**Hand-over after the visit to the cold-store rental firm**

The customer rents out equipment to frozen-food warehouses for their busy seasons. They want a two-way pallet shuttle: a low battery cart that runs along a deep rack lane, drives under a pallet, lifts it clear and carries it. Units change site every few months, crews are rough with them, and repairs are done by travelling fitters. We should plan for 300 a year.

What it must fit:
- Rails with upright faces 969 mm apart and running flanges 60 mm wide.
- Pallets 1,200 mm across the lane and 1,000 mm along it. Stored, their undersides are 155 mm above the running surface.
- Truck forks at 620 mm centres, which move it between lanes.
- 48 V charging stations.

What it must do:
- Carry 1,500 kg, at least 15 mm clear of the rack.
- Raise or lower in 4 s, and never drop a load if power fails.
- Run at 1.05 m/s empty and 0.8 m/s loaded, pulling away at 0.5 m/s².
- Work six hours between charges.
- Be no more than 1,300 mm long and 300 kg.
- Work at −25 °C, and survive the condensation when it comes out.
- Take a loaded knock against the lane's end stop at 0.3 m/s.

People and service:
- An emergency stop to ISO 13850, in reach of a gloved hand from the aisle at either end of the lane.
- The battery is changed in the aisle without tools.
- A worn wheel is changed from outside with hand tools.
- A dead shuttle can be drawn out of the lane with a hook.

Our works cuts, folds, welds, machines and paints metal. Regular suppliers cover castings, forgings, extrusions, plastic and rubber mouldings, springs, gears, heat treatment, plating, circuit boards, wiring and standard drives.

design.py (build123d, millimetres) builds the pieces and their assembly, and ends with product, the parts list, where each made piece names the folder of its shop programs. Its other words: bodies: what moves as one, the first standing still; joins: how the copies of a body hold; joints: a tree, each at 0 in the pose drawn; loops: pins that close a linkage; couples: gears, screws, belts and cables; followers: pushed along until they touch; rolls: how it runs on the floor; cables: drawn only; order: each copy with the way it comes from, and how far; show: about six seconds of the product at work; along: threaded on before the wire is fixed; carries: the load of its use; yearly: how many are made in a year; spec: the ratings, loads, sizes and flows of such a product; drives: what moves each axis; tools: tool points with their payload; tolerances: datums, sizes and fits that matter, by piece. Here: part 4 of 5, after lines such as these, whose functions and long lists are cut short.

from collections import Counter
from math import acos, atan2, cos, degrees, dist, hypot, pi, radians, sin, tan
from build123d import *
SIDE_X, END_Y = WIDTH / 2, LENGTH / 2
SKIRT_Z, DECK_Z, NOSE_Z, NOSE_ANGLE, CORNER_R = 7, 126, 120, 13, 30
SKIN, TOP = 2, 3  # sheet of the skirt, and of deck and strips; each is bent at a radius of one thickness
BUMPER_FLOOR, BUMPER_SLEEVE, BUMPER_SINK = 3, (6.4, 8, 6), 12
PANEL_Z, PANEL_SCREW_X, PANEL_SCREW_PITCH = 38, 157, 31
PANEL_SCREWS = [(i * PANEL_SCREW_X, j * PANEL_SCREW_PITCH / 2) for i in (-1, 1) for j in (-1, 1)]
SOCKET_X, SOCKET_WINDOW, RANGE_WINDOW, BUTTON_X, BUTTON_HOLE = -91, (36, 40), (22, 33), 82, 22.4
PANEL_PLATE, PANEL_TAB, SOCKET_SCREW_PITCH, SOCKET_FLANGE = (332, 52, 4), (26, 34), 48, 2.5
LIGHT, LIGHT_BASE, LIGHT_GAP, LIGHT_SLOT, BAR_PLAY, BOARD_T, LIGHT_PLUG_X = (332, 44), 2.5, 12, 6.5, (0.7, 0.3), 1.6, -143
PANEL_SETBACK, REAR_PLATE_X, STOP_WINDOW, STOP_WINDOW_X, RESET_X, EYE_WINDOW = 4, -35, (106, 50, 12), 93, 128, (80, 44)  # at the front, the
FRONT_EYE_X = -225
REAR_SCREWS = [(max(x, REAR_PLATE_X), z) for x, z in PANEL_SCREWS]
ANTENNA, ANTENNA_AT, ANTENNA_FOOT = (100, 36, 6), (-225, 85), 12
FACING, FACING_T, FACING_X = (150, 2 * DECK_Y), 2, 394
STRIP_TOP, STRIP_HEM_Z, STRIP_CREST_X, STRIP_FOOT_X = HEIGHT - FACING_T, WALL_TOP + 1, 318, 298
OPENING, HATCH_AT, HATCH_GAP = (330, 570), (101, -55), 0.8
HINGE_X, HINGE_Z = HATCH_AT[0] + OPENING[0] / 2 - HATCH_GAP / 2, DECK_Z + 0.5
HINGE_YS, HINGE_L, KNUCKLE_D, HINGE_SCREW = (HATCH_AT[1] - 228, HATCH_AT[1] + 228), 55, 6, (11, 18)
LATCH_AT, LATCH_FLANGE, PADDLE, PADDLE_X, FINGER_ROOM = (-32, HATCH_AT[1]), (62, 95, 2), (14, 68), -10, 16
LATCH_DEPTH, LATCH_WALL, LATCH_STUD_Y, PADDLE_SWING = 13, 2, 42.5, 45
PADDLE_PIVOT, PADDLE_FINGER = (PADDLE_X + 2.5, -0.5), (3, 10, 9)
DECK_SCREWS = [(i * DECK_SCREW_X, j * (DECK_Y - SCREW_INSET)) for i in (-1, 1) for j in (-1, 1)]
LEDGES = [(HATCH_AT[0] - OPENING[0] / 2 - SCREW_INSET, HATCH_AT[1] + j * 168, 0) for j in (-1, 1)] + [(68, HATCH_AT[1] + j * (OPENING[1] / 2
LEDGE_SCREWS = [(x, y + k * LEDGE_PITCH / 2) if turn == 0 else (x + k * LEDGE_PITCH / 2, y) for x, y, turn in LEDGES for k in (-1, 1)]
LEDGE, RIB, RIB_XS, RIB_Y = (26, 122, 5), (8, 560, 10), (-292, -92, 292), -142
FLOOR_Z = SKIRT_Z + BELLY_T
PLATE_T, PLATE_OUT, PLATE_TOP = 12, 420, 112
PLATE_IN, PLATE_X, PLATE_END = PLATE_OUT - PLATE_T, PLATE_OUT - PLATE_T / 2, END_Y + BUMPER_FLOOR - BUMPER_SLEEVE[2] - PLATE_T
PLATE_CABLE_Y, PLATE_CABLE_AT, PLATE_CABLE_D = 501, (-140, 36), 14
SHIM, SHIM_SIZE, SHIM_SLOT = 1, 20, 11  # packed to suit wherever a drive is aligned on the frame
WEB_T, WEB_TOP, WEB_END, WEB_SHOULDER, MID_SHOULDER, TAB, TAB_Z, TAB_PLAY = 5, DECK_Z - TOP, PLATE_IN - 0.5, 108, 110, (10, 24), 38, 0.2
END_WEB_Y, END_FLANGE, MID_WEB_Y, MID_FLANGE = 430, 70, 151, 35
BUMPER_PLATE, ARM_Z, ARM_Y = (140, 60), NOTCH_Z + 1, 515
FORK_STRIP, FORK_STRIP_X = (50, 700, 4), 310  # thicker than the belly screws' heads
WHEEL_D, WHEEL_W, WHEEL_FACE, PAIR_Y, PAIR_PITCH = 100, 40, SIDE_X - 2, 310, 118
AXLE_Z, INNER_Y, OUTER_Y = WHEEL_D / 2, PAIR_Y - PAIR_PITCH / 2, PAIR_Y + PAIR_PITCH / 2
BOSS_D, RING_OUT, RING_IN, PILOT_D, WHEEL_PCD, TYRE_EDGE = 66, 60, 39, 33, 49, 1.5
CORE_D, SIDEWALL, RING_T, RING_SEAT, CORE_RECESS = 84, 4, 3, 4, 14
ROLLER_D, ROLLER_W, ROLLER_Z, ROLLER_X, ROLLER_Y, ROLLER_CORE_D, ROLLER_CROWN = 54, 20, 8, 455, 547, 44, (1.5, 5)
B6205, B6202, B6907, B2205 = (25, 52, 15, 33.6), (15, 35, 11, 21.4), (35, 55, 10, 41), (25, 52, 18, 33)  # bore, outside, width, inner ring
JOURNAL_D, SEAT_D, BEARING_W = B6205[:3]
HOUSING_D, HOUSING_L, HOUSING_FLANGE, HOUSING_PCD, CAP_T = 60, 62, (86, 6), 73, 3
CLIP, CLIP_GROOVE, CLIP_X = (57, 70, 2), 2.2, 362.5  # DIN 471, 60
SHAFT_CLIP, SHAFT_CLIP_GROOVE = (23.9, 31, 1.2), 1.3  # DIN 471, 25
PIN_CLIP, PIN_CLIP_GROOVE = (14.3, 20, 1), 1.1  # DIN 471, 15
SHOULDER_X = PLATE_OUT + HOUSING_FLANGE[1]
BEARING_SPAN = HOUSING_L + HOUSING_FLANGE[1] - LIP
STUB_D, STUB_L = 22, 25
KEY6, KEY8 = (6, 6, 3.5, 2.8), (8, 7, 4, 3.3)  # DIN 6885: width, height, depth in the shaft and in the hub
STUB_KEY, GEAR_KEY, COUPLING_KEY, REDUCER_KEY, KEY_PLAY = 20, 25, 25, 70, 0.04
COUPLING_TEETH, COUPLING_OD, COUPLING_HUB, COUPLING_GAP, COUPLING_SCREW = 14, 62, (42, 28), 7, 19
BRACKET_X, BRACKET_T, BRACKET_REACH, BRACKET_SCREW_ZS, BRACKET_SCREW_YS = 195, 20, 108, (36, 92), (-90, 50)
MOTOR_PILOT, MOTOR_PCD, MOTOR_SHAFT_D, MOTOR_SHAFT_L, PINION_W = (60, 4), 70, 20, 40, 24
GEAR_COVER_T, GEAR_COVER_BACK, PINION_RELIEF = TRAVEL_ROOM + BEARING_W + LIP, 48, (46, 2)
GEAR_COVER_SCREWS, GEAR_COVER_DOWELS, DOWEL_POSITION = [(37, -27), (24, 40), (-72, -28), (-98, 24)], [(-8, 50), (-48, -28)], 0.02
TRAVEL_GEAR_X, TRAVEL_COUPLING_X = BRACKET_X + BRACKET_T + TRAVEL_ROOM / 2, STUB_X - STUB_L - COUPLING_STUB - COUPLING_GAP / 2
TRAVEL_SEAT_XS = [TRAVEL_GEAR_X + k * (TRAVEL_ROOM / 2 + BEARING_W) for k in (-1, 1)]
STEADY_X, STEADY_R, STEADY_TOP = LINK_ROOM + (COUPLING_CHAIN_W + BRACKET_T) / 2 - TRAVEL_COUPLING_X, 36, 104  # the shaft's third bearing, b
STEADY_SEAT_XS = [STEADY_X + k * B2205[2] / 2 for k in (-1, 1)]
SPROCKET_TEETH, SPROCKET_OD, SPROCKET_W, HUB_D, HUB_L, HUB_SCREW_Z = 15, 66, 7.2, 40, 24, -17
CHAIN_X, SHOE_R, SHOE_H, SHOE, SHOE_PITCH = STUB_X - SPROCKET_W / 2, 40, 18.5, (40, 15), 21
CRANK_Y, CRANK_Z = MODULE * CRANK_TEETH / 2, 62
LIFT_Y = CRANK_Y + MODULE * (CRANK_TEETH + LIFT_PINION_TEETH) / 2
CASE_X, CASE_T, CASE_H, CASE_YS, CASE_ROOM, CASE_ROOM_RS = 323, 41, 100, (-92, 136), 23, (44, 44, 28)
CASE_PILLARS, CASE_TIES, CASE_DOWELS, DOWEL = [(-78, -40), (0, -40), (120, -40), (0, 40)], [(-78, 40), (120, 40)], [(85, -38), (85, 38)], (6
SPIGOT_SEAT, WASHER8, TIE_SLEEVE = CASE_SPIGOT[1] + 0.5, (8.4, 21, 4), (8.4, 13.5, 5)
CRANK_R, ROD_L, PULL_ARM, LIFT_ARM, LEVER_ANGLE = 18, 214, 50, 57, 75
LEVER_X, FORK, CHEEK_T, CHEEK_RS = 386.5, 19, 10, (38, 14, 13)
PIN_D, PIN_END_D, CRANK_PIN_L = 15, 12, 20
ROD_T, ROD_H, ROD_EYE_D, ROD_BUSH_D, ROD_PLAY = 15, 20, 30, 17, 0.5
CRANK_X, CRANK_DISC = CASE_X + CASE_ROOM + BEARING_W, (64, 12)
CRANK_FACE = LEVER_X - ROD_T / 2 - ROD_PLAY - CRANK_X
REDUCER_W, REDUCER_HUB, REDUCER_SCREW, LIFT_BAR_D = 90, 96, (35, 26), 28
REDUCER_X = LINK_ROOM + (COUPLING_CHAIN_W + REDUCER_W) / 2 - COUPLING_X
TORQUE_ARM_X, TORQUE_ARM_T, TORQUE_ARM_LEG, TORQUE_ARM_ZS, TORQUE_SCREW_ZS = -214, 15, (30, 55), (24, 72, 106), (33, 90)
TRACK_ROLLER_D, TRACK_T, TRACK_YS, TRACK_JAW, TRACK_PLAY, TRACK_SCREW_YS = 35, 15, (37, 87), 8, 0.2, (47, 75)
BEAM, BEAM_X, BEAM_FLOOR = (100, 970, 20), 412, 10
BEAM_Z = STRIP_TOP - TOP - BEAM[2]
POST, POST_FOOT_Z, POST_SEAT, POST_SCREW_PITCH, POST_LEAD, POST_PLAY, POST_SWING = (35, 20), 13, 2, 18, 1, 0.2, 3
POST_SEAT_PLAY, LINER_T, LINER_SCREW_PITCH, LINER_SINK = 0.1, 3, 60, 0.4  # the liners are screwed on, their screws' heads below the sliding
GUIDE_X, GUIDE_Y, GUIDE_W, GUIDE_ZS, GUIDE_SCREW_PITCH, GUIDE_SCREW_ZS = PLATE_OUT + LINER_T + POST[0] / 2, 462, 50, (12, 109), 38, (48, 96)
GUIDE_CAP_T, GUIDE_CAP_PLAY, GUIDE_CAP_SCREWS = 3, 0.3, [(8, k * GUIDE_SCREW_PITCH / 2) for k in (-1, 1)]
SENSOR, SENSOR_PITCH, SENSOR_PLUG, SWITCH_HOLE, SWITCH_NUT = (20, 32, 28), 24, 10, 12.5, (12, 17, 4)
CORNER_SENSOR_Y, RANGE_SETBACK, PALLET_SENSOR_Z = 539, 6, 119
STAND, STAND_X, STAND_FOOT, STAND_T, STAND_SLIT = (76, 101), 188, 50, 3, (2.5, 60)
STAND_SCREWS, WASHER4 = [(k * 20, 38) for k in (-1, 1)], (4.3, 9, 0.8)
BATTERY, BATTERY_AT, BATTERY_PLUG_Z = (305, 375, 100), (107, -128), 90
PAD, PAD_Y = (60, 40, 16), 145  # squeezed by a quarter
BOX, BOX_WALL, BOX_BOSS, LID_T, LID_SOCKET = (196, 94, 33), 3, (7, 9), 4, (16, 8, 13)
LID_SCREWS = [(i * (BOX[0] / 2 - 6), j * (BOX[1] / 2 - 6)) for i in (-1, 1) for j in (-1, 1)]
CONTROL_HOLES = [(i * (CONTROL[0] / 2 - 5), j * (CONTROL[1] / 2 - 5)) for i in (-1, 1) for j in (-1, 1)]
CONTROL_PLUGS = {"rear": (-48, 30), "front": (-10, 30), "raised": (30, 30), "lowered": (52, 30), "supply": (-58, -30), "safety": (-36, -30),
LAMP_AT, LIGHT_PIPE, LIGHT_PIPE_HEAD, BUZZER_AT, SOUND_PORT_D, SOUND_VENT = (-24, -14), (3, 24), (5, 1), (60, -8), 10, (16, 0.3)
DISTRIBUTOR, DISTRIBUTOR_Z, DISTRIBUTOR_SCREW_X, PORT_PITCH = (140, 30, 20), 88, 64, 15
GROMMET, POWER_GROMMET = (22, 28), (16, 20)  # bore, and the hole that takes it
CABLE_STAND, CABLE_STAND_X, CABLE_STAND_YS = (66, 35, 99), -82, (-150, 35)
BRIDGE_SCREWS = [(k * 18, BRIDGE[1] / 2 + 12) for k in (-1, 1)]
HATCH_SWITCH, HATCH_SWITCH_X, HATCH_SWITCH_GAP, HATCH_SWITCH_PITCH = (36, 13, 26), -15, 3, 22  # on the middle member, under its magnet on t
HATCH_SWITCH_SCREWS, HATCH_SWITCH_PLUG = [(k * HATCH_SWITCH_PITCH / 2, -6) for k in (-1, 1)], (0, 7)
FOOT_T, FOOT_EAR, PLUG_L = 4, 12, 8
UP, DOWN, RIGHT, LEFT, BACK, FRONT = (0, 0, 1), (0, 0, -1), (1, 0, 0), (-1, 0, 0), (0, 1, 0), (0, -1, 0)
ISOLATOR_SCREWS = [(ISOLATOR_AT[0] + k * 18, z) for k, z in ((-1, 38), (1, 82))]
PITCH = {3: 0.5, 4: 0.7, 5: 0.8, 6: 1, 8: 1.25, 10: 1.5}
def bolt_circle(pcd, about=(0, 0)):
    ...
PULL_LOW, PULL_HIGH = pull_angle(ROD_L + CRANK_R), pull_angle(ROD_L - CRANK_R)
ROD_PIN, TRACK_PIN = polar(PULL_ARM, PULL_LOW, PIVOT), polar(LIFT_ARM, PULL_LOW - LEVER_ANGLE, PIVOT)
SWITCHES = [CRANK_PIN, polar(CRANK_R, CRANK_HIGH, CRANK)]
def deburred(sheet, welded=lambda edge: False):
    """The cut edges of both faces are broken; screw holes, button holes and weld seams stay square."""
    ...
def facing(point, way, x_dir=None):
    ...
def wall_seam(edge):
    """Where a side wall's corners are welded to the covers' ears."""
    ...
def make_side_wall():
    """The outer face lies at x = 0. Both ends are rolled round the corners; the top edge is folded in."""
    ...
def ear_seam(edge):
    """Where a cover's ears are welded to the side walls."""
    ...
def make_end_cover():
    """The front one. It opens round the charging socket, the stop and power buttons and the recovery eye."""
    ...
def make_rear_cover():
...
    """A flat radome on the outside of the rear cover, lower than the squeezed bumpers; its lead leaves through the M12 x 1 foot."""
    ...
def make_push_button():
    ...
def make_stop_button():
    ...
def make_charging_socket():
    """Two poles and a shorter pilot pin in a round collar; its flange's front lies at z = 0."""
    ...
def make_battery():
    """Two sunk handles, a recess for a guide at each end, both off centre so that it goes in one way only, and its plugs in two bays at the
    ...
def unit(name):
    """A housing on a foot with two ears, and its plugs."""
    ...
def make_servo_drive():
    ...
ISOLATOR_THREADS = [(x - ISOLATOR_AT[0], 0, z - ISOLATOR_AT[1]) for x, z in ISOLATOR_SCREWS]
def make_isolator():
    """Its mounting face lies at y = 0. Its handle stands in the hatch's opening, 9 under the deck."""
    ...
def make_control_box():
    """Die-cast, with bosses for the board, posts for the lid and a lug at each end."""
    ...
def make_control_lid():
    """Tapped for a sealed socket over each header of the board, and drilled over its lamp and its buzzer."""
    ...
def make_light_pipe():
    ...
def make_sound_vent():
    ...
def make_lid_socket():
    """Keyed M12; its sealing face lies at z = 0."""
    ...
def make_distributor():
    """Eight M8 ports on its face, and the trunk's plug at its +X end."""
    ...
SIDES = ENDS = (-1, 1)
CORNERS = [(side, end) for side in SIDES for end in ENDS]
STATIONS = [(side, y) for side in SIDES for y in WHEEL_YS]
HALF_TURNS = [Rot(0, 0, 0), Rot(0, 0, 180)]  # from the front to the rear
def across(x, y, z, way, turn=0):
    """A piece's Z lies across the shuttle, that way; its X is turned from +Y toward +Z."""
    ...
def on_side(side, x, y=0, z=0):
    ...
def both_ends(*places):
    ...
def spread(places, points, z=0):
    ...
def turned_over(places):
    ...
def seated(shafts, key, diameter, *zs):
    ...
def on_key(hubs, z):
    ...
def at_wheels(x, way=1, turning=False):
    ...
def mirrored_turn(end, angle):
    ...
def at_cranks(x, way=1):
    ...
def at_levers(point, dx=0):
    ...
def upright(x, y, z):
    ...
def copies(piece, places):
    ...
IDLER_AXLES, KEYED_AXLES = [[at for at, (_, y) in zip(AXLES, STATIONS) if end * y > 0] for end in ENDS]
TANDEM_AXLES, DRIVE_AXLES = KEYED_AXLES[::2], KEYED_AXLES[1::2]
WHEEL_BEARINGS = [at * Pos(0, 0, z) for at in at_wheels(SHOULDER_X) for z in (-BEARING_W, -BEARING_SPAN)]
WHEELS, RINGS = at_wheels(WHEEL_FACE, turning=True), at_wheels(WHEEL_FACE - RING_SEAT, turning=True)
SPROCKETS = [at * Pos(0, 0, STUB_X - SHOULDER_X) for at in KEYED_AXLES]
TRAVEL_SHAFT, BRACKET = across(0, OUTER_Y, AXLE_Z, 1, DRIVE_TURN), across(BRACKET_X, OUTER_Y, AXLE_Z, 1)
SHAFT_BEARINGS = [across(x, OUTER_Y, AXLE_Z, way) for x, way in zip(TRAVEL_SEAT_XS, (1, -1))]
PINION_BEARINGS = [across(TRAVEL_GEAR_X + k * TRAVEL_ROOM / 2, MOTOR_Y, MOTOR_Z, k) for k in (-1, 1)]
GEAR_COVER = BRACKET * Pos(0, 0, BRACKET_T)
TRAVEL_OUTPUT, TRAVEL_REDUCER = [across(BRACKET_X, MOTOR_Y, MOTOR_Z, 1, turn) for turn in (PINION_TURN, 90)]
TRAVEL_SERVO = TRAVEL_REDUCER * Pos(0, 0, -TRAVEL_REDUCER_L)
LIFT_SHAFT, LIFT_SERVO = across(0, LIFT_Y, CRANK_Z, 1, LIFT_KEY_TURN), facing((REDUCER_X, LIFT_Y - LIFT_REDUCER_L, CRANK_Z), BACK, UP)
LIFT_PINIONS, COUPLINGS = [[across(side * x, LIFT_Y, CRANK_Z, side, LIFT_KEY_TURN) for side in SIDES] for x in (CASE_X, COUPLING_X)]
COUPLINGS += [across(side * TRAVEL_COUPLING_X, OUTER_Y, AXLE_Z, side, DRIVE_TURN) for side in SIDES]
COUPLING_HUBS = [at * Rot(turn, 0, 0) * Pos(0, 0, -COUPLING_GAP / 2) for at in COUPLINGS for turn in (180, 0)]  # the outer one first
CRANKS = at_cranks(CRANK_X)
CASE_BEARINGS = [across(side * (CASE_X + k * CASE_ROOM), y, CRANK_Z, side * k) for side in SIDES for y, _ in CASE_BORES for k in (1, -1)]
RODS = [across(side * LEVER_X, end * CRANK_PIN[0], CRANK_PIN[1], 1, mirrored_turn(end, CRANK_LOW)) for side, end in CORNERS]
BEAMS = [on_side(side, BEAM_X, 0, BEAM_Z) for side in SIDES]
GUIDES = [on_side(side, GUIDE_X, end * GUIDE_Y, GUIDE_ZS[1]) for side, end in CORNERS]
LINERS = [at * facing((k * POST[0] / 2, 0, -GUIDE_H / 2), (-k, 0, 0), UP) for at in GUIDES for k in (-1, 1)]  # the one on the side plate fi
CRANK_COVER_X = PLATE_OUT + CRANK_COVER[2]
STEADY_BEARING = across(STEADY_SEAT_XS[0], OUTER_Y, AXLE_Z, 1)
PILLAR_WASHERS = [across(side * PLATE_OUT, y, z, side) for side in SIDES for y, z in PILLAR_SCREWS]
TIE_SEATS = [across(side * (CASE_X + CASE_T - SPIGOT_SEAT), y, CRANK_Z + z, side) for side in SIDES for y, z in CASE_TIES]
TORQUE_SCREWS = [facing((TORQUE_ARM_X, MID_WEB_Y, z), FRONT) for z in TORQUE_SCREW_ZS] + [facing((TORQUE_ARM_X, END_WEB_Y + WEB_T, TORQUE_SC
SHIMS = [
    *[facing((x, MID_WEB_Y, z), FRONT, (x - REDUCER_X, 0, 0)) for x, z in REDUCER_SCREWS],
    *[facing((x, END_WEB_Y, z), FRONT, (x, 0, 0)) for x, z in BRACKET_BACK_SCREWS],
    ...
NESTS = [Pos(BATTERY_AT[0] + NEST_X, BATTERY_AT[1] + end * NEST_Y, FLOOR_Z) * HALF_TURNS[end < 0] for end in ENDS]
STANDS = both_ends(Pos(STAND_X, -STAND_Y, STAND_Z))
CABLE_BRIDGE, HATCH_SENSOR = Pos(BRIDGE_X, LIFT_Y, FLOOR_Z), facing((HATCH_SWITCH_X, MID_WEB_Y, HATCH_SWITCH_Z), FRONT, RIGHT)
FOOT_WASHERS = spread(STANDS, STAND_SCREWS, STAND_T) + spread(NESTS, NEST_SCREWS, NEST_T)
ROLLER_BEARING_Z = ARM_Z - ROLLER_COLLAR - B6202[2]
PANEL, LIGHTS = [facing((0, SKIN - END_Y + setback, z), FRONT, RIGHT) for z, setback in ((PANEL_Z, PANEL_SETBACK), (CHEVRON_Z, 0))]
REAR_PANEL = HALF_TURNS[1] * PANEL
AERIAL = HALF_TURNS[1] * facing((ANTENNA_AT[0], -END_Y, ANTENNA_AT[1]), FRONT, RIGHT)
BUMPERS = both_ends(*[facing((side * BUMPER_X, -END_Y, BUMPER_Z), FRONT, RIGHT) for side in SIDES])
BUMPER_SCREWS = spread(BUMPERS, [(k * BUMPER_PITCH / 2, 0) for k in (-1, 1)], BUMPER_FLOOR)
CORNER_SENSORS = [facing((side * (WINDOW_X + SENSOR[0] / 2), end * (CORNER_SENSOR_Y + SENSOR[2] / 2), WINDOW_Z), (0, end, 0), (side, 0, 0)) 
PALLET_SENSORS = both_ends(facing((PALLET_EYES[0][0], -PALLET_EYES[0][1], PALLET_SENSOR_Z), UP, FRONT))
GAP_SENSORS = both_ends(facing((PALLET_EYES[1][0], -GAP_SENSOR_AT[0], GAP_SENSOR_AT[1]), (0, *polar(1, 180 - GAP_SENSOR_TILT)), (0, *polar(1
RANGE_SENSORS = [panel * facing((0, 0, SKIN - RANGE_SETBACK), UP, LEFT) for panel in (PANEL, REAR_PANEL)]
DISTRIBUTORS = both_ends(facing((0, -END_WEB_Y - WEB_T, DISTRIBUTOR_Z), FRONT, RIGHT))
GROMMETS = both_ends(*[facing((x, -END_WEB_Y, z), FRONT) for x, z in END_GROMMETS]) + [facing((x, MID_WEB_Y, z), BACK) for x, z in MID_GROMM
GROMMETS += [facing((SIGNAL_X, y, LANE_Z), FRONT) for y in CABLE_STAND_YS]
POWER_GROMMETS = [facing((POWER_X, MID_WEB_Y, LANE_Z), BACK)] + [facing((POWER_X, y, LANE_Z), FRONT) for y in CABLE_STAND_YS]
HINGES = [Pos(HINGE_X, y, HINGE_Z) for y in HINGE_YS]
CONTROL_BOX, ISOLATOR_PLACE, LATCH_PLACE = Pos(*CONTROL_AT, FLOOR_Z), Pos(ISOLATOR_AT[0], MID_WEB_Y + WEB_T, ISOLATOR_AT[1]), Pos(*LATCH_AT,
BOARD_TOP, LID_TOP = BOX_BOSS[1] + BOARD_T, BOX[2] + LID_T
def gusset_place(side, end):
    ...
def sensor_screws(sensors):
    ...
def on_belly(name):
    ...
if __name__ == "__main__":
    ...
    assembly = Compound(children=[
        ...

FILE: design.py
        *copies(make_recovery_eye(), [across(x, end * (END_WEB_Y + WEB_T), PANEL_Z, 1, mirrored_turn(end, 0)) for end, x in zip(ENDS, (FRONT_EYE_X, -SOCKET_X))]),  # Recovery eye
        Pos(0, 0, SKIRT_Z) * make_belly_plate(),  # Belly plate-1
        *copies(make_belly_screw(10), [facing((x, y, SKIRT_Z), DOWN) for x, y in FRAME_SCREWS + CABLE_STAND_FEET]),  # Belly screw
        *copies(make_belly_screw(16), [facing((x, y, SKIRT_Z), DOWN) for x, y in BRACKET_SCREWS + SHOE_SCREWS]),  # Long belly screw
        *copies(make_shim(), SHIMS),  # Shim pack
        across(TORQUE_ARM_X, MID_WEB_Y + WEB_T, 0, 1) * make_torque_arm(),  # Torque arm-1
        *copies(make_cap_screw(8, 16), TORQUE_SCREWS),  # Arm screw
        *copies(make_fork_strip(), [Pos(side * FORK_STRIP_X, 0, SKIRT_Z - FORK_STRIP[2]) for side in SIDES]),  # Fork strip
        *copies(make_roller_pin(), upright(ROLLER_X, ROLLER_Y, ARM_Z)),  # Roller pin
        *copies(make_roller_core(), upright(ROLLER_X, ROLLER_Y, ROLLER_Z)),  # Roller core
        *copies(make_roller_tyre(), upright(ROLLER_X, ROLLER_Y, ROLLER_Z)),  # Roller tyre
        *copies(make_bearing_inner(B6202), upright(ROLLER_X, ROLLER_Y, ROLLER_BEARING_Z)),  # Roller bearing inner
        *copies(make_bearing_outer(B6202), upright(ROLLER_X, ROLLER_Y, ROLLER_BEARING_Z)),  # Roller bearing outer
        *copies(make_ring(6.4, 18, 1.6), turned_over(upright(ROLLER_X, ROLLER_Y, ROLLER_BEARING_Z))),  # Roller washer
        *copies(make_button_screw(6, 12), turned_over(upright(ROLLER_X, ROLLER_Y, ROLLER_BEARING_Z - 1.6))),  # Roller screw
        *copies(make_wheel_housing(), at_wheels(PLATE_OUT)),  # Wheel housing
        *copies(make_bearing_cap(), at_wheels(SHOULDER_X)),  # Bearing cap
        *copies(make_button_screw(6, 20), spread(at_wheels(SHOULDER_X), bolt_circle(HOUSING_PCD), CAP_T)),  # Housing screw
        *copies(make_bearing_inner(B6205), WHEEL_BEARINGS),  # Wheel bearing inner
        *copies(make_bearing_outer(B6205), WHEEL_BEARINGS),  # Wheel bearing outer
        *copies(make_bearing_spacer(), at_wheels(SHOULDER_X - BEARING_SPAN + BEARING_W)),  # Bearing spacer
        *copies(make_idler_axle(), IDLER_AXLES),  # Idler axle
        *copies(make_tandem_axle(), TANDEM_AXLES),  # Tandem axle
        *copies(make_drive_axle(), DRIVE_AXLES),  # Drive axle
        *copies(make_locknut(), at_wheels(SHOULDER_X - BEARING_SPAN, -1)),  # Axle nut
        *copies(make_wheel_core(), WHEELS),  # Wheel core
        *copies(make_wheel_tyre(), WHEELS),  # Wheel tyre
        *copies(make_wheel_ring(), RINGS),  # Wheel ring
        *copies(make_button_screw(5, 35), spread(RINGS, bolt_circle(WHEEL_PCD), RING_T)),  # Wheel screw
        *copies(make_key(KEY6, STUB_KEY), seated(KEYED_AXLES, KEY6, STUB_D, STUB_KEY_Z)),  # Axle key
        *copies(make_sprocket(), SPROCKETS),  # Sprocket
        *copies(make_set_screw(), on_key(SPROCKETS, HUB_SCREW_Z)),  # Hub screw
        *copies(make_chain(), [across(side * CHAIN_X, OUTER_Y, AXLE_Z, 1) for side in SIDES]),  # Chain
        *copies(make_chain_shoe(), [across(side * CHAIN_X, PAIR_Y, FLOOR_Z + SHIM, 1) for side in SIDES]),  # Chain shoe
        TRAVEL_SHAFT * make_travel_shaft(),  # Travel shaft-1
        *copies(make_key(KEY6, COUPLING_KEY), seated(DRIVE_AXLES, KEY6, STUB_D, COUPLING_KEY_Z) + seated([TRAVEL_SHAFT], KEY6, STUB_D, *TRAVEL_KEY_XS) + seated([TRAVEL_OUTPUT], KEY6, MOTOR_SHAFT_D, OUTPUT_KEY_Z)),  # Travel key
        *copies(make_key(KEY8, GEAR_KEY), seated(CRANKS, KEY8, JOURNAL_D, -CASE_SPAN / 2) + seated([TRAVEL_SHAFT], KEY8, JOURNAL_D, TRAVEL_GEAR_X)),  # Gear key
        TRAVEL_SHAFT * Pos(0, 0, TRAVEL_GEAR_X) * make_travel_gear(),  # Travel gear-1
        TRAVEL_OUTPUT * Pos(0, 0, PINION_Z) * make_travel_pinion(),  # Travel pinion-1
        *copies(make_bearing_inner(B6907, raceway=True), PINION_BEARINGS),  # Pinion bearing inner
        *copies(make_bearing_outer(B6907, raceway=True), PINION_BEARINGS),  # Pinion bearing outer
        BRACKET * make_motor_bracket(),  # Motor bracket-1
        *copies(make_bearing_inner(B6205), SHAFT_BEARINGS),  # Shaft bearing inner
        *copies(make_bearing_outer(B6205), SHAFT_BEARINGS),  # Shaft bearing outer
        across(STEADY_X, OUTER_Y, AXLE_Z, 1) * make_shaft_steady(),  # Shaft steady-1
        STEADY_BEARING * make_bearing_inner(B2205, raceway=True),  # Steady bearing inner-1
        STEADY_BEARING * make_bearing_outer(B2205, raceway=True),  # Steady bearing outer-1
        GEAR_COVER * make_gear_cover(),  # Gear cover-1
        *copies(make_dowel(*DOWEL), spread([GEAR_COVER], GEAR_COVER_DOWELS, -DOWEL[1] / 2)),  # Cover dowel
        *copies(make_cap_screw(6, 55), spread([GEAR_COVER], GEAR_COVER_SCREWS, GEAR_COVER_T)),  # Cover screw
        *copies(make_cap_screw(10, 20), [facing((x, END_WEB_Y + WEB_T, z), BACK) for x, z in BRACKET_BACK_SCREWS]),  # Bracket screw
        *copies(make_cap_screw(6, 25), spread([BRACKET], MOTOR_SCREWS, BRACKET_T - MOTOR_SCREW_SINK[1])),  # Motor screw
        TRAVEL_REDUCER * make_travel_reducer(),  # Travel reducer-1
        TRAVEL_OUTPUT * make_travel_output(),  # Travel output-1
        TRAVEL_SERVO * make_motor(TRAVEL_MOTOR),  # Travel motor-1
        TRAVEL_SERVO * make_rotor(TRAVEL_MOTOR, TRAVEL_REDUCER_L - 41),  # Travel rotor-1
        TRAVEL_SERVO * make_brake(TRAVEL_MOTOR),  # Travel brake-1
        TRAVEL_SERVO * make_encoder(TRAVEL_MOTOR),  # Travel encoder-1
        across(REDUCER_X, LIFT_Y, CRANK_Z, 1, 180) * make_lift_reducer(),  # Lift reducer-1
        LIFT_SHAFT * Pos(0, 0, REDUCER_X) * make_lift_output(),  # Lift output-1
        LIFT_SERVO * make_motor(LIFT_MOTOR),  # Lift motor-1
        LIFT_SERVO * make_rotor(LIFT_MOTOR, LIFT_REDUCER_L - CROWN_D / 2 - 1),  # Lift rotor-1
        LIFT_SERVO * make_brake(LIFT_MOTOR),  # Lift brake-1
        LIFT_SERVO * make_encoder(LIFT_MOTOR),  # Lift encoder-1
        *copies(make_cap_screw(8, 16), [facing((x, MID_WEB_Y + WEB_T, z), BACK) for x, z in REDUCER_SCREWS]),  # Reducer screw
        LIFT_SHAFT * make_lift_shaft(),  # Lift shaft-1
        *copies(make_key(KEY8, REDUCER_KEY), seated([LIFT_SHAFT], KEY8, JOURNAL_D, REDUCER_X)),  # Reducer key
        *copies(make_circlip(*SHAFT_CLIP), [LIFT_SHAFT * Pos(0, 0, REDUCER_X - REDUCER_HUB / 2 - SHAFT_CLIP[2]), *[TRAVEL_SHAFT * Pos(0, 0, x) for x in (TRAVEL_SEAT_XS[1], STEADY_SEAT_XS[0] - SHAFT_CLIP[2])]]),  # Shaft circlip
        *copies(make_key(KEY6, COUPLING_KEY), seated(LIFT_PINIONS, KEY6, STUB_D, PINION_KEY_Z) + seated([LIFT_SHAFT], KEY6, STUB_D, *LIFT_KEY_XS)),  # Lift key
        *copies(make_coupling(), COUPLING_HUBS),  # Coupling
        *copies(make_coupling_chain(), COUPLINGS),  # Coupling chain
        *copies(make_set_screw(), on_key(COUPLING_HUBS, -COUPLING_SCREW)),  # Coupling screw
        *copies(make_lift_pinion(), LIFT_PINIONS),  # Lift pinion
        *copies(make_case_half(), [across(side * CASE_X, 0, CRANK_Z, k * side) for side in SIDES for k in (-1, 1)]),  # Case half
        *copies(make_bearing_inner(B6205), CASE_BEARINGS),  # Case bearing inner
        *copies(make_bearing_outer(B6205), CASE_BEARINGS),  # Case bearing outer
        *copies(make_dowel(*DOWEL), spread([across(side * CASE_X - DOWEL[1] / 2, 0, CRANK_Z, 1) for side in SIDES], CASE_DOWELS)),  # Case dowel
        *copies(make_cap_screw(8, 90), [across(side * (CASE_X - CASE_T + SPIGOT_SEAT), y, CRANK_Z + z, -side) for side in SIDES for y, z in CASE_PILLARS + CASE_TIES]),  # Case bolt
        *copies(make_ring(*TIE_SLEEVE), TIE_SEATS),  # Case sleeve
        *copies(make_lock_nut(8), spread(TIE_SEATS, [(0, 0)], TIE_SLEEVE[2])),  # Case nut
        *copies(make_pillar(), [across(side * (CASE_X + CASE_T), y, z, side) for side in SIDES for y, z in PILLAR_SCREWS]),  # Pillar
        *copies(make_ring(*WASHER8), PILLAR_WASHERS),  # Pillar washer
        *copies(make_cap_screw(8, 25), spread(PILLAR_WASHERS, [(0, 0)], WASHER8[2])),  # Pillar screw
        *copies(make_crank(), CRANKS),  # Crank
        *copies(make_crank_gear(), at_cranks(CASE_X)),  # Crank gear
        *copies(make_locknut(), at_cranks(CRANK_X - CASE_SPAN, -1)),  # Crank nut
        *copies(make_circlip(*PIN_CLIP), spread(CRANKS, [CRANK_THROW], CRANK_FACE + PIN_GROOVE_Z)),  # Pin circlip
        across(-CRANK_COVER_X, 0, 0, 1) * make_crank_cover(),  # Crank cover-1
        across(PLATE_OUT, 0, 0, 1) * make_switch_cover(),  # Switch cover-1
        *copies(make_cap_screw(4, 8), [across(side * CRANK_COVER_X, y, z, side) for side in SIDES for y, z in CRANK_COVER_SCREWS]),  # Window screw
        *copies(make_pull_rod(), RODS),  # Pull rod
        *copies(make_ring(PIN_D, ROD_BUSH_D, ROD_T), spread(RODS, [(0, 0), (ROD_L, 0)], -ROD_T / 2)),  # Rod bush
        *copies(make_lever_cheek(), [across(side * (LEVER_X + k * (FORK + CHEEK_T) / 2), end * INNER_Y, AXLE_Z, end, mirrored_turn(end, PULL_LOW - LEVER_ANGLE)) for side, end in CORNERS for k in (1, -1)]),  # Lever cheek
        *copies(make_lever_bush(), [across(side * (LEVER_X + k * (FORK / 2 + CHEEK_T)), end * INNER_Y, AXLE_Z, side * k) for side, end in CORNERS for k in (1, -1)]),  # Lever bush
        *copies(make_lever_pin(), [at for pair in zip(at_levers(ROD_PIN), at_levers(TRACK_PIN)) for at in pair]),  # Lever pin
        *copies(make_circlip(*CLIP), [across(side * (CLIP_X + 0.1), end * INNER_Y, AXLE_Z, side, 90) for side, end in CORNERS]),  # Lever circlip
        *copies(make_ring(PIN_D, 20, FORK), at_levers(TRACK_PIN, -FORK / 2)),  # Track roller inner
        *copies(make_ring(20.1, TRACK_ROLLER_D, FORK - 1), at_levers(TRACK_PIN, (1 - FORK) / 2)),  # Track roller
        *copies(make_track(), [across(side * LEVER_X, end * INNER_Y, BEAM_Z, end, mirrored_turn(end, 0)) for side, end in CORNERS]),  # Track
        *copies(make_guide_block(), GUIDES),  # Guide block
        *copies(make_cap_screw(6, 20), [across(side * PLATE_IN, y, z, -side) for side in SIDES for y, z in GUIDE_SCREWS]),  # Guide screw
        *copies(make_liner(), LINERS),  # Guide liner
        *copies(make_sunk_screw(3, 8), spread(LINERS, [(k * LINER_SCREW_PITCH / 2, 0) for k in (-1, 1)], -LINER_SINK)),  # Liner screw
        *copies(make_guide_cap(), GUIDES[::2]),  # Guide cap
        *copies(make_sunk_screw(4, 10), spread(GUIDES[::2], GUIDE_CAP_SCREWS, GUIDE_CAP_T)),  # Cap screw
        *copies(make_guide_post(), upright(GUIDE_X, GUIDE_Y, BEAM_Z + POST_SEAT)),  # Guide post
        *copies(make_beam(), BEAMS),  # Beam
        *copies(make_cap_screw(8, 20), spread(BEAMS, BEAM_POST_HOLES, BEAM_FLOOR)),  # Post screw

        *copies(make_cap_screw(8, 25), spread(BEAMS, BEAM_TRACK_HOLES, BEAM_FLOOR)),  # Track screw
        *copies(deburred(make_strip()), [on_side(side, SIDE_X) for side in SIDES]),  # Lifting strip
        *copies(make_stud(), turned_over(spread(BEAMS, BEAM_STRIP_HOLES, BEAM[2] + TOP))),  # Strip stud
        *copies(make_lock_nut(5), turned_over(spread(BEAMS, BEAM_STRIP_HOLES))),  # Strip nut
        *copies(make_facing(), [Pos(side * FACING_X, 0, STRIP_TOP) for side in SIDES]),  # Grip facing
        *copies(deburred(make_side_wall(), wall_seam), [on_side(side, SIDE_X) for side in SIDES]),  # Side wall
        Pos(0, -END_Y, 0) * deburred(make_end_cover(), ear_seam),  # End cover-1
        HALF_TURNS[1] * Pos(0, -END_Y, 0) * deburred(make_rear_cover(), ear_seam),  # Rear cover-1
        *copies(make_gusset(), [gusset_place(side, end) for side, end in CORNERS]),  # Gusset
        *copies(make_button_screw(5, 8), [across(side * SIDE_X, end * GUIDE_Y + y, GUIDE_ZS[1] + z, side) for side, end in CORNERS for _, y, z in GUIDE_OUTER_HOLES]),  # Skirt screw
        *copies(make_bumper(), BUMPERS),  # Bumper
        *copies(make_ring(*BUMPER_SLEEVE), turned_over(BUMPER_SCREWS)),  # Bumper sleeve
        *copies(make_button_screw(6, 16), BUMPER_SCREWS),  # Bumper screw
        PANEL * deburred(make_panel_plate()),  # Panel plate-1
        REAR_PANEL * deburred(make_rear_plate()),  # Rear plate-1
        *copies(make_ring(4.3, 8, PANEL_SETBACK), spread([PANEL], PANEL_SCREWS) + spread([REAR_PANEL], REAR_SCREWS)),  # Panel sleeve
        *copies(make_button_screw(4, 10), spread([REAR_PANEL], REAR_SCREWS, PANEL_SETBACK + SKIN)),  # Rear screw
        *copies(make_light_guide(), both_ends(LIGHTS)),  # Light guide
        *copies(make_button_screw(4, 10), spread([PANEL], PANEL_SCREWS, PANEL_SETBACK + SKIN)),  # Panel screw
        *copies(make_button_screw(4, 10), spread(both_ends(LIGHTS), PANEL_SCREWS, SKIN)),  # Lens screw
        *copies(make_nut(4, 7, LIGHT_GAP), spread(both_ends(LIGHTS), PANEL_SCREWS, -LIGHT_BASE - LIGHT_GAP)),  # Light spacer
        *copies(make_light_board(), both_ends(LIGHTS * Pos(0, 0, -LIGHT_BASE - LIGHT_GAP - BOARD_T))),  # Light board
        *copies(make_button_screw(4, 6), turned_over(spread(both_ends(LIGHTS), PANEL_SCREWS, -LIGHT_BASE - LIGHT_GAP - BOARD_T))),  # Light screw
        PANEL * Pos(SOCKET_X, 0, -PANEL_PLATE[2]) * make_charging_socket(),  # Charging socket-1
        *copies(make_cap_screw(3, 6), turned_over(spread([PANEL], [(SOCKET_X + k * SOCKET_SCREW_PITCH / 2, 0) for k in (-1, 1)], -PANEL_PLATE[2] - SOCKET_FLANGE))),  # Socket screw
        PANEL * Pos(RESET_X, 0, 0) * make_push_button(),  # Power button-1
        *copies(make_stop_button(), [panel * Pos(BUTTON_X, 0, 0) for panel in (PANEL, REAR_PANEL)]),  # Stop button
        REAR_PANEL * Pos(RESET_X, 0, 0) * make_push_button(),  # Reset button-1
        *copies(make_nut(22, 26, 4), [panel * Pos(x, 0, -PANEL_PLATE[2] - 4) for panel in (PANEL, REAR_PANEL) for x in (BUTTON_X, RESET_X)]),  # Button nut
        *copies(make_sensor(), RANGE_SENSORS),  # Range sensor
        *copies(make_sensor(), PALLET_SENSORS),  # Pallet sensor
        *copies(make_sensor(), GAP_SENSORS),  # Gap sensor
        *copies(make_sensor(), CORNER_SENSORS),  # Lane-end sensor
        *copies(make_cap_screw(3, 25), sensor_screws(RANGE_SENSORS + PALLET_SENSORS + GAP_SENSORS + CORNER_SENSORS)),  # Sensor screw
        *copies(make_sensor_bracket(), [on_side(side, PLATE_OUT, end * CORNER_SENSOR_Y) for side, end in CORNERS]),  # Sensor bracket
        *copies(make_cap_screw(4, 8), [across(side * (PLATE_OUT + STAND_T), y, z, side) for side in SIDES for y, z in BRACKET_FEET]),  # Corner screw
        *copies(make_sensor_stand(), STANDS),  # Sensor stand
        *copies(make_ring(*WASHER4), FOOT_WASHERS),  # Foot washer
        *copies(make_cap_screw(4, 8), spread(FOOT_WASHERS, [(0, 0)], WASHER4[2]) + [Pos(x, y, FLOOR_Z + FOOT_T) for x, y in FOOT_SCREWS]),  # Foot screw
        *copies(make_distributor(), DISTRIBUTORS),  # Distributor
        *copies(make_cap_screw(4, 8), spread(DISTRIBUTORS, [(k * DISTRIBUTOR_SCREW_X, 0) for k in (-1, 1)], FOOT_T)),  # Distributor screw
        *copies(make_cable_stand(), [Pos(CABLE_STAND_X, y, FLOOR_Z) for y in CABLE_STAND_YS]),  # Cable stand
        CABLE_BRIDGE * make_cable_bridge(),  # Cable bridge-1
        *copies(make_cap_screw(4, 6), spread([CABLE_BRIDGE], BRIDGE_SCREWS, SKIN)),  # Bridge screw
        *copies(make_grommet(*GROMMET, WEB_T), GROMMETS),  # Grommet
        *copies(make_grommet(*POWER_GROMMET, WEB_T), POWER_GROMMETS),  # Power grommet
        *copies(make_grommet(10, PLATE_CABLE_D, PLATE_T), [across(side * PLATE_IN, y, z, side) for side, holes in zip(SIDES, (PLATE_CABLE_HOLES[:2], PLATE_CABLE_HOLES)) for y, z in holes]),  # Plate grommet
        *copies(make_lift_switch(), [across(SWITCH_X, y, z, 1) for y, z in SWITCHES]),  # Lift switch
        *copies(make_nut(*SWITCH_NUT), [across(x, y, z, way) for x, way in ((CRANK_COVER_X, 1), (PLATE_OUT, -1)) for y, z in SWITCHES] + [AERIAL * Pos(0, 0, -SKIN - SWITCH_NUT[2])]),  # Switch nut
        AERIAL * make_antenna(),  # Antenna-1
        Pos(*BATTERY_AT, FLOOR_Z) * make_battery(),  # Battery-1
        *copies(make_battery_guide(), NESTS),  # Battery guide
        *copies(make_pad(), [Pos(BATTERY_AT[0], BATTERY_AT[1] + end * PAD_Y, DECK_Z - TOP) for end in ENDS]),  # Battery pad
        on_belly("Main fuse") * unit("Main fuse"),  # Main fuse-1
        ISOLATOR_PLACE * make_isolator(),  # Isolator-1
        *copies(make_cap_screw(5, 12), [facing((x, MID_WEB_Y, z), FRONT) for x, z in ISOLATOR_SCREWS]),  # Isolator screw
        on_belly("Contactor") * unit("Contactor"),  # Contactor-1
        on_belly("Travel drive") * make_servo_drive(),  # Travel drive-1
        on_belly("Lift drive") * make_servo_drive(),  # Lift drive-1
        on_belly("Brake chopper") * unit("Brake chopper"),  # Brake chopper-1
        on_belly("Chopper fuse") * unit("Chopper fuse"),  # Chopper fuse-1
        HATCH_SENSOR * make_hatch_switch(),  # Hatch switch-1
        *copies(make_cap_screw(4, 20), spread([HATCH_SENSOR], HATCH_SWITCH_SCREWS, HATCH_SWITCH[1])),  # Hatch switch screw
        Pos(HATCH_SWITCH_X, MID_WEB_Y - 1 - HATCH_SWITCH[2] / 2, DECK_Z - TOP) * make_hatch_magnet(),  # Hatch magnet-1
        on_belly("Converter") * unit("Converter"),  # Converter-1
        on_belly("Safety relay") * unit("Safety relay"),  # Safety relay-1
        on_belly("Radio") * unit("Radio"),  # Radio-1
        CONTROL_BOX * make_control_box(),  # Control box-1
        CONTROL_BOX * Pos(0, 0, BOX_BOSS[1]) * make_control_board(),  # Control board-1
        *copies(make_cap_screw(3, 6), spread([CONTROL_BOX], CONTROL_HOLES, BOARD_TOP)),  # Board screw
        CONTROL_BOX * Pos(0, 0, BOX[2]) * make_control_lid(),  # Control lid-1
        *copies(make_cap_screw(4, 12), spread([CONTROL_BOX], LID_SCREWS, LID_TOP)),  # Lid screw
        *copies(make_lid_socket(), spread([CONTROL_BOX], CONTROL_PLUGS.values(), LID_TOP)),  # Lid socket
        CONTROL_BOX * Pos(*LAMP_AT, LID_TOP) * make_light_pipe(),  # Light pipe-1
        CONTROL_BOX * Pos(*BUZZER_AT, LID_TOP) * make_sound_vent(),  # Sound vent-1
        Pos(0, 0, DECK_Z - TOP) * deburred(make_deck()),  # Deck-1
        *copies(make_deck_rib(), [Pos(x, RIB_Y, DECK_Z - TOP - RIB[2] / 2) for x in RIB_XS]),  # Deck rib
        *copies(make_ledge(), [Pos(x, y, DECK_Z - TOP - LEDGE[2]) * Rot(0, 0, turn) for x, y, turn in LEDGES]),  # Ledge
        *copies(make_sunk_screw(4, 8), [Pos(x, y, DECK_Z) for x, y in DECK_SCREWS + LEDGE_SCREWS]),  # Deck screw
        Pos(*HATCH_AT, DECK_Z - TOP) * deburred(make_hatch()),  # Hatch-1
        *copies(make_hinge_fixed(), HINGES),  # Hinge leaf
        *copies(make_hinge_moving(), HINGES),  # Hinge flap
        *copies(make_button_screw(4, 6), [Pos(x, y, DECK_Z) for leaf in (1, -1) for x, y in hinge_screws(leaf)]),  # Hinge screw
        LATCH_PLACE * make_latch_body(),  # Latch body-1
        LATCH_PLACE * make_latch_bolt(),  # Latch bolt-1
        LATCH_PLACE * Pos(PADDLE_PIVOT[0], 0, PADDLE_PIVOT[1]) * make_latch_paddle(),  # Latch paddle-1
        *copies(make_lock_nut(4), [facing((LATCH_AT[0], LATCH_AT[1] + k * LATCH_STUD_Y, DECK_Z - TOP), DOWN) for k in (-1, 1)]),  # Latch nut
    ])


# ================================================================ pieces
ORANGE, FRAME_BLACK, ZINC, BLACKED, BRIGHT, TREAD = "#e8683f paint", "#26282b paint", "zinc steel", "blackened steel", "stainless steel", "#434343 rubber"
# S355 is ordered as J2, which stays tough in the cold, and 42CrMo4 as heat-treated bar
S235, S355, DC01, C45, CRMO, CASE_STEEL = "mild steel S235", "structural steel S355", "steel DC01", "steel C45", "alloy steel 42CrMo4", "case-hardening steel 16MnCr5"
# Against condensation, bright steel is zinc-plated, black where it shows; gears, pins and tracks are left bare or blackened, and greased.
MADE = {
    "Side plate": (S355, FRAME_BLACK), "End member": (S235, FRAME_BLACK), "Middle member": (S235, FRAME_BLACK), "Bumper plate": (S355, FRAME_BLACK),
    "Bumper stay": (S355, FRAME_BLACK), "Roller arm": (S355, FRAME_BLACK), "Recovery eye": (S355, FRAME_BLACK), "Belly plate": (S235, FRAME_BLACK), "Fork strip": ("rubber EPDM", "black rubber"),
    "Roller pin": (C45, ZINC), "Roller core": ("aluminium 6061-T6", "aluminium"), "Roller tyre": ("TPU", TREAD),
    "Wheel housing": (C45, "nickel"), "Bearing cap": (S235, BLACKED), "Bearing spacer": (S355, ZINC), "Idler axle": (CRMO, BLACKED), "Tandem axle": (CRMO, BLACKED), "Drive axle": (CRMO, BLACKED),
    "Wheel core": (C45, ORANGE), "Wheel tyre": ("TPU", TREAD), "Wheel ring": (S235, "#3c3c3c paint"),
    "Sprocket": (C45, ZINC), "Chain shoe": ("acetal (POM)", "white plastic"),
    "Travel shaft": (CRMO, ZINC), "Travel gear": (CASE_STEEL, "steel"), "Travel pinion": (CASE_STEEL, "steel"), "Motor bracket": (S355, ZINC), "Gear cover": ("aluminium 6061-T6", "aluminium"),
    "Lift shaft": (CRMO, ZINC), "Lift pinion": (CASE_STEEL, "steel"), "Case half": (S355, ZINC), "Pillar": (C45, ZINC),
    "Crank": (CRMO, ZINC), "Crank gear": (CASE_STEEL, "steel"), "Pull rod": (S355, ZINC),
    "Lever cheek": (S355, ZINC), "Lever pin": (CASE_STEEL, "steel"), "Track": ("wear steel 450 HB", BLACKED),
    "Guide block": (C45, ZINC), "Guide cap": ("phosphor bronze", "bronze"), "Guide post": (CRMO, "chrome"), "Beam": (S355, FRAME_BLACK),
    "Lifting strip": (S235, ORANGE), "Grip facing": ("rubber EPDM", "#3b3b3b rubber"), "Side wall": (DC01, ORANGE), "End cover": (DC01, ORANGE), "Rear cover": (DC01, ORANGE), "Gusset": (DC01, ORANGE),
    "Bumper": ("rubber EPDM", "black rubber"), "Panel plate": (S235, ZINC), "Rear plate": (S235, ZINC), "Light guide": ("PC", "#45f5f0 plastic"), "Light board": ("FR4", "white plastic"),
    "Sensor bracket": ("stainless steel 304", BRIGHT), "Sensor stand": ("stainless steel 304", BRIGHT), "Battery guide": ("stainless steel 304", BRIGHT), "Control board": ("FR4", "green plastic"),
    "Deck": (S235, ORANGE), "Deck rib": (S235, ORANGE), "Ledge": (S235, ZINC), "Hatch": ("aluminium 6061-T6", ORANGE), "Torque arm": (S355, ZINC), "Cable stand": (S235, ZINC),
    "Corner block": (S355, ZINC), "Middle block": (S355, ZINC), "Shaft steady": (S355, ZINC), "Crank cover": (S235, ZINC), "Switch cover": (S235, ZINC), "Cable bridge": (DC01, ZINC),
}
# Screws in tapped steel are set with threadlocker, which has no join of its own
DRIVE_SCREWS = {  # class 10.9, zinc flake
    "Housing screw": "ISO7380 M6x20", "Hub screw": "ISO4026 M6x6", "Cover screw": "ISO4762 M6x55", "Bracket screw": "ISO4762 M10x20", "Motor screw": "ISO4762 M6x25",
    "Reducer screw": "ISO4762 M8x16", "Arm screw": "ISO4762 M8x16", "Coupling screw": "ISO4026 M6x6", "Case bolt": "ISO4762 M8x90", "Case nut": "ISO7040 M8",
    "Pillar screw": "ISO4762 M8x25", "Guide screw": "ISO4762 M6x20", "Post screw": "ISO4762 M8x20", "Track screw": "ISO4762 M8x25",
    "Web screw": "ISO4762 M8x25", "Plate screw": "ISO4762 M8x25", "Stay screw": "ISO4762 M6x16",
}
SCREWS = {  # stainless A2
    "Web dowel": "ISO2338 8x25", "Plate dowel": "ISO2338 8x25", "Roller screw": "ISO7380 M6x12", "Wheel screw": "ISO7380 M5x35", "Case dowel": "ISO2338 6x30",
    "Strip stud": "STUD M5x30", "Strip nut": "ISO7040 M5", "Skirt screw": "ISO7380 M5x8", "Bumper screw": "ISO7380 M6x16", "Panel screw": "ISO7380 M4x10",
    "Lens screw": "ISO7380 M4x10", "Light screw": "ISO7380 M4x6", "Socket screw": "ISO4762 M3x6", "Sensor screw": "ISO4762 M3x25", "Corner screw": "ISO4762 M4x8",
    "Foot washer": "ISO7089 M4", "Foot screw": "ISO4762 M4x8", "Distributor screw": "ISO4762 M4x8", "Lid screw": "ISO4762 M4x12", "Board screw": "ISO4762 M3x6",
    "Deck screw": "ISO10642 M4x8", "Hinge screw": "ISO7380 M4x6", "Latch nut": "ISO10511 M4", "Cover dowel": "ISO2338 6x30", "Cap screw": "ISO10642 M4x10",
    "Rear screw": "ISO7380 M4x10", "Isolator screw": "ISO4762 M5x12", "Liner screw": "ISO10642 M3x8", "Window screw": "ISO4762 M4x8", "Bridge screw": "ISO4762 M4x6",
    "Hatch switch screw": "ISO4762 M4x20",
}
TRAVEL_UNIT = "servo gearmotor 36 N m 250 rpm, 48 V 1 kW, with 24 V brake, absolute encoder and two-stage planetary reducer 12:1 for 190 N m peak, -25 C"
LIFT_UNIT = "servo gearmotor 170 N m 20 rpm, 48 V 400 W, with 24 V brake, absolute encoder and hypoid planetary reducer 150:1 for 300 N m peak, -25 C"


def bought(name, finish, material, grams=None, threads=(), **more):
    return {"bought": name, "finish": finish, "material": material, **({"grams": grams} if grams else {}), **({"threads": list(threads)} if threads else {}), **more}


def thread(male, size, start, way, length, pitch=None):
    return {"male": male, "d": size, "pitch": pitch or PITCH[size], "from": list(start), "to": [s + length * w for s, w in zip(start, way)]}


def hinge_threads(way):
    return [thread(False, 4, (way * HINGE_SCREW[0], k * HINGE_SCREW[1], DECK_Z - TOP - HINGE_Z), DOWN, 3) for k in (-1, 1)]


LOCKNUT = bought("self-locking slotted nut M25 x 1.5", ZINC, "steel", threads=[thread(False, 25, (0, 0, 0), UP, 7, 1.5)])
KEY_6X25 = bought("parallel key DIN 6885 A 6x6x25", "steel", "steel")
BUTTON_THREAD, HINGE, LATCH = [thread(True, 22, (0, 0, 0), DOWN, 16, 1)], "friction torque hinge 55 mm, 2 N m", "flush slam paddle latch 62 x 95 with sprung sliding bolt"
CONTROL_CASE = "die-cast aluminium enclosure 196 x 94 x 37, IP66, with lid gasket"
PIECES = {
    **{name: {"folder": name.lower().replace(" ", "_"), "material": material, "finish": finish} for name, (material, finish) in MADE.items()},
    **{name: {"bought": size, "finish": finish} for screws, finish in ((DRIVE_SCREWS, ZINC), (SCREWS, BRIGHT)) for name, size in screws.items()},
    **{f"{place} bearing {ring}": {"bought": f"BEARING {size}"} for place, size in (("Roller", 6202), ("Wheel", 6205), ("Shaft", 6205)) for ring in ("inner", "outer")},
    **{f"Case bearing {ring}": bought("sealed maximum-capacity ball bearing BL205, 25 x 52 x 15, 12 kN static", "steel", "bearing steel") for ring in ("inner", "outer")},
    **{f"Pinion bearing {ring}": bought("sealed ball bearing 61907, 35 x 55 x 10, 7.8 kN static", "steel", "bearing steel") for ring in ("inner", "outer")},
    **{f"Steady bearing {ring}": bought("sealed self-aligning ball bearing 2205-2RS, 25 x 52 x 18", "steel", "bearing steel") for ring in ("inner", "outer")},
    **{name: bought(f"flanged button head screw ISO 7380-2 M5 x {length}", BRIGHT, BRIGHT, threads=[thread(True, 5, (0, 0, 0), DOWN, length)]) for name, length in (("Belly screw", 10), ("Long belly screw", 16))},
    "Axle nut": LOCKNUT, "Crank nut": LOCKNUT, "Lift key": KEY_6X25, "Travel key": KEY_6X25,
    "Axle key": bought("parallel key DIN 6885 A 6x6x20", "steel", "steel"),
    "Coupling": bought("chain coupling hub 08B, 14 hardened teeth, 22 bore, 200 N m rated", "steel", "steel", threads=[thread(False, 6, (COUPLING_HUB[0] / 2, 0, -COUPLING_SCREW), LEFT, (COUPLING_HUB[0] - STUB_D) / 2 - KEY6[3])]),
    "Coupling chain": bought("duplex roller chain ISO 606 08B-2, 14 links with connecting link", "steel", "steel", 240),
    "Lever bush": bought("flanged PTFE-lined bush 60 x 65 x 11.5", "bronze", "bronze"),
    "Guide liner": bought("steel-backed PTFE-lined slide plate 20 x 3 x 97 with two countersunk holes", "bronze", "bronze"),
    "Shim pack": bought("slotted alignment shims 20 x 20, packed to 1 mm", BRIGHT, BRIGHT),  # leaves of 0.1 to 0.5, drawn as one
    "Bumper sleeve": bought("spacer sleeve 6.4 x 8 x 6", BRIGHT, BRIGHT),
    "Panel sleeve": bought("spacer sleeve 4.3 x 8 x 4", BRIGHT, BRIGHT),
    "Case sleeve": bought("spacer sleeve 8.4 x 13.5 x 5", ZINC, "steel"),
    "Battery pad": bought("soft self-adhesive EPDM foam pad 60 x 40 x 16", "black rubber", "foam"),
    "Roller washer": bought("washer ISO 7093 M6", BRIGHT, BRIGHT),
    "Pillar washer": bought("heavy washer DIN 7349 8.4 x 21 x 4", ZINC, "steel"),
    "Gear key": bought("parallel key DIN 6885 A 8x7x25", "steel", "steel"),
    "Reducer key": bought("parallel key DIN 6885 A 8x7x70", "steel", "steel"),
    "Rod bush": bought("wrapped PTFE-lined bush 15 x 17 x 15", "bronze", "bronze"),
    "Lever circlip": bought("circlip DIN 471 60 x 2", BLACKED, "spring steel", flexible=True),
    "Shaft circlip": bought("circlip DIN 471 25 x 1.2", BLACKED, "spring steel", flexible=True),
    "Pin circlip": bought("circlip DIN 471 15 x 1", BLACKED, "spring steel", flexible=True),
    "Track roller inner": bought("sealed needle track roller NATR15, 15 x 35 x 19", "steel", "bearing steel"),
    "Track roller": bought("sealed needle track roller NATR15, 15 x 35 x 19", "steel", "bearing steel"),
    "Chain": bought("roller chain ISO 606 08B-1, 34 links with connecting link", "steel", "steel", 300),
    "Travel reducer": bought(TRAVEL_UNIT, "aluminium", "steel", 2300, [thread(False, 6, (*at, 0), DOWN, 14) for at in bolt_circle(MOTOR_PCD)]),
    "Travel output": bought(TRAVEL_UNIT, "steel", "steel", 700),
    "Travel motor": bought(TRAVEL_UNIT, "black paint", "aluminium", 2300),
    "Travel rotor": bought(TRAVEL_UNIT, "steel", "steel", 1000),
    "Travel brake": bought(TRAVEL_UNIT, "dark grey paint", "steel", 700),
    "Travel encoder": bought(TRAVEL_UNIT, "black plastic", "PA6", 150),
    "Lift reducer": bought(LIFT_UNIT, "aluminium", "steel", 6200, [thread(False, 8, (-REDUCER_CUBE / 2, CRANK_Z - z, x - REDUCER_X), RIGHT, 13) for x, z in REDUCER_SCREWS]),
    "Lift output": bought(LIFT_UNIT, "steel", "steel", 1300),
    "Lift motor": bought(LIFT_UNIT, "black paint", "aluminium", 950),
    "Lift rotor": bought(LIFT_UNIT, "steel", "steel", 400),
    "Lift brake": bought(LIFT_UNIT, "dark grey paint", "steel", 400),
    "Lift encoder": bought(LIFT_UNIT, "black plastic", "PA6", 100),
    "Battery": bought("LiFePO4 battery 48 V 40 Ah with BMS protection, thermistors, heater and a 30 A fused charge port that is dead until a charger is sensed", "#2c4a78 paint", "steel", 20000),
    "Main fuse": bought("fuse holder with 60 A 80 V fuse and return terminal", "black plastic", "PA6", 150),
    "Isolator": bought("two-pole battery isolator switch 60 V 100 A", "#b3261e plastic", "PA6", 250, [thread(False, 5, at, BACK, 10) for at in ISOLATOR_THREADS]),
    "Contactor": bought("two-pole DC contactor 48 V 80 A, 24 V coil, with mirror contact and timed 22 ohm precharge, in a fuse box: 5 A branch on its live side, 25 A outlet", "grey plastic", "PA6", 550),
    "Travel drive": bought("servo drive 48 V 30 A, 75 A peak, with CAN, safe torque off and brake output", "aluminium", "aluminium", 650),
    "Lift drive": bought("servo drive 48 V 15 A, 35 A peak, with CAN, safe torque off and brake output", "aluminium", "aluminium", 600),
    "Brake chopper": bought("shunt regulator 57 V with 3 ohm braking resistor, 100 W, 1 kW for 3 s, and a thermostat that opens at 100 C", "aluminium", "aluminium", 300),
    "Chopper fuse": bought("fuse holder with 10 A 80 V time-lag fuse and return terminal", "black plastic", "PA6", 50),
    "Converter": bought("DC converter 48 V to 24 V 100 W with remote on/off", "aluminium", "aluminium", 300),
    "Safety relay": bought("two-channel safety relay 24 V 2 W with monitored manual reset and four 6 A safety contacts", "yellow plastic", "PA6", 160),
    "Hatch switch": bought("coded magnetic safety switch 24 V, two contacts, 5 mm range, M8 plug", "red plastic", "PA6", 25),
    "Hatch magnet": bought("coded actuator magnet 36 x 26 x 13 for a safety switch", "red plastic", "PA6", 25),
    "Radio": bought("Wi-Fi and 433 MHz radio module 24 V 3 W", "dark grey plastic", "ABS", 140),
    "Antenna": bought("flat dual-band antenna 100 x 36 x 6, M12 foot", "black plastic", "ABS", 35, [thread(True, 12, (0, 0, 0), DOWN, ANTENNA_FOOT, 1)]),
    "Distributor": bought("passive 8-port M8 distributor 24 V", "black plastic", "PA6", 130),
    "Range sensor": bought("laser range sensor 24 V 1 W, 3 m, heated window", "#5a5e63 plastic", "PBT", 45),
    "Pallet sensor": bought("photoelectric sensor 24 V 0.5 W with background suppression", "#1d1f22 plastic", "PBT", 35),
    "Gap sensor": bought("laser range sensor 24 V 1 W, 3 m, heated window", "#1d1f22 plastic", "PBT", 45),
    "Lane-end sensor": bought("laser sensor 24 V 0.5 W", "#1d1f22 plastic", "PBT", 35),
    "Lift switch": bought("inductive proximity switch M12 x 1, 24 V, 4 mm range", "nickel", "brass", 25, [thread(True, 12, (0, 0, 0), UP, SWITCH_L - 8, 1)]),
    "Switch nut": bought("thin nut M12 x 1", "nickel", "brass", threads=[thread(False, 12, (0, 0, 0), UP, 4, 1)]),
    "Power button": bought("22 mm latching two-pole push button 60 V with ring light", BRIGHT, BRIGHT, 35, BUTTON_THREAD),
    "Stop button": bought("22 mm emergency stop button 24 V, two break contacts", "red plastic", "PA6", 45, BUTTON_THREAD),
    "Reset button": bought("22 mm momentary push button 24 V, one make contact", "#2456a8 plastic", "PA6", 30, BUTTON_THREAD),
    "Button nut": bought("panel nut M22 x 1", "nickel", "brass", threads=[thread(False, 22, (0, 0, 0), UP, 4, 1)]),
    "Charging socket": bought("two-pole touch-proof charging socket 60 V 20 A with pilot contact", "#1d1f22 plastic", "PA6", 60),
    "Light spacer": bought("hexagon spacer M4 x 12, tapped through", "nickel", "brass", threads=[thread(False, 4, (0, 0, 0), UP, LIGHT_GAP)]),
    "Control box": bought(CONTROL_CASE, "aluminium", "aluminium", threads=[thread(False, 3, (*at, BOX_BOSS[1]), DOWN, 5.5) for at in CONTROL_HOLES] + [thread(False, 4, (*at, BOX[2]), DOWN, 10) for at in LID_SCREWS]),
    "Control lid": bought("lid for the " + CONTROL_CASE, "aluminium", "aluminium", threads=[thread(False, LID_SOCKET[0], (*at, LID_T), DOWN, LID_T, 1.5) for at in CONTROL_PLUGS.values()]),
    "Lid socket": bought("sealed M12 panel socket with leads, M16 x 1.5", "nickel", "brass", 18, [thread(True, LID_SOCKET[0], (0, 0, 0), DOWN, LID_SOCKET[1], 1.5)]),
    "Light pipe": bought("sealed press-fit light pipe 3 x 24", "clear", "PC"),
    "Sound vent": bought("self-adhesive acoustic and pressure vent 16 mm, waterproof membrane on non-woven cloth, IP67", "black plastic", "fabric"),
    "Grommet": bought("cable grommet 22 x 28 x 5", "black rubber", "rubber"),
    "Power grommet": bought("cable grommet 16 x 20 x 5", "black rubber", "rubber"),
    "Plate grommet": bought("cable grommet 10 x 14 x 12", "black rubber", "rubber"),
    "Hinge leaf": bought(HINGE, BRIGHT, BRIGHT, threads=hinge_threads(1)),
    "Hinge flap": bought(HINGE, BRIGHT, BRIGHT, threads=hinge_threads(-1)),
    "Latch body": bought(LATCH, "#5d6163 paint", "zinc", threads=[thread(True, 4, (0, k * LATCH_STUD_Y, 0), DOWN, 9) for k in (-1, 1)]),
    "Latch paddle": bought(LATCH, "aluminium", "zinc"),
    "Latch bolt": bought(LATCH, ZINC, "steel"),
}


# ================================================================ bodies, joins and joints
def named(piece, *numbers):
    return [f"{piece}-{n}" for n in numbers]


def nth(piece, n, each=1):
    """The copies that belong to the nth wheel, corner, side or end."""
    return named(piece, *range((n - 1) * each + 1, n * each + 1))


def each_of(n, *pieces):
    return [f"{piece}-{n}" for piece in pieces]


def axle_of(n):
    side, y = STATIONS[n - 1]
    return f"Idler axle-{n - 2 * (side > 0)}" if y < 0 else f"{'Drive' if y == OUTER_Y else 'Tandem'} axle-{1 + (side > 0)}"


def on_stub(n, *pieces):
    """What the nth wheel's axle carries on its stub; an idler has none."""
    side, y = STATIONS[n - 1]
    return each_of(n - (4 if side > 0 else 2), *pieces) if y > 0 else []


def wheel_set(n):
    return [axle_of(n), *on_stub(n, "Axle key", "Sprocket", "Hub screw"), *each_of(n, "Bearing spacer", "Axle nut", "Wheel core", "Wheel tyre", "Wheel ring"), *nth("Wheel bearing inner", n, 2), *nth("Wheel screw", n, 4)]


def couplings(n):
    """Both of the nth cross shaft."""
    return [*nth("Coupling", n, 4), *nth("Coupling screw", n, 4), *nth("Coupling chain", n, 2)]


def case_bearings(ring, n):
    """Those of the nth crank."""
    return nth(f"Case bearing {ring}", n + (n > 2), 2)


def hinge(name, on, moves, at, axis=RIGHT, **more):
    return {"name": name, "type": "hinge", "on": on, "moves": moves, "at": list(at), "axis": list(axis), **more}


SIDE_NAMES = {-1: "left", 1: "right"}
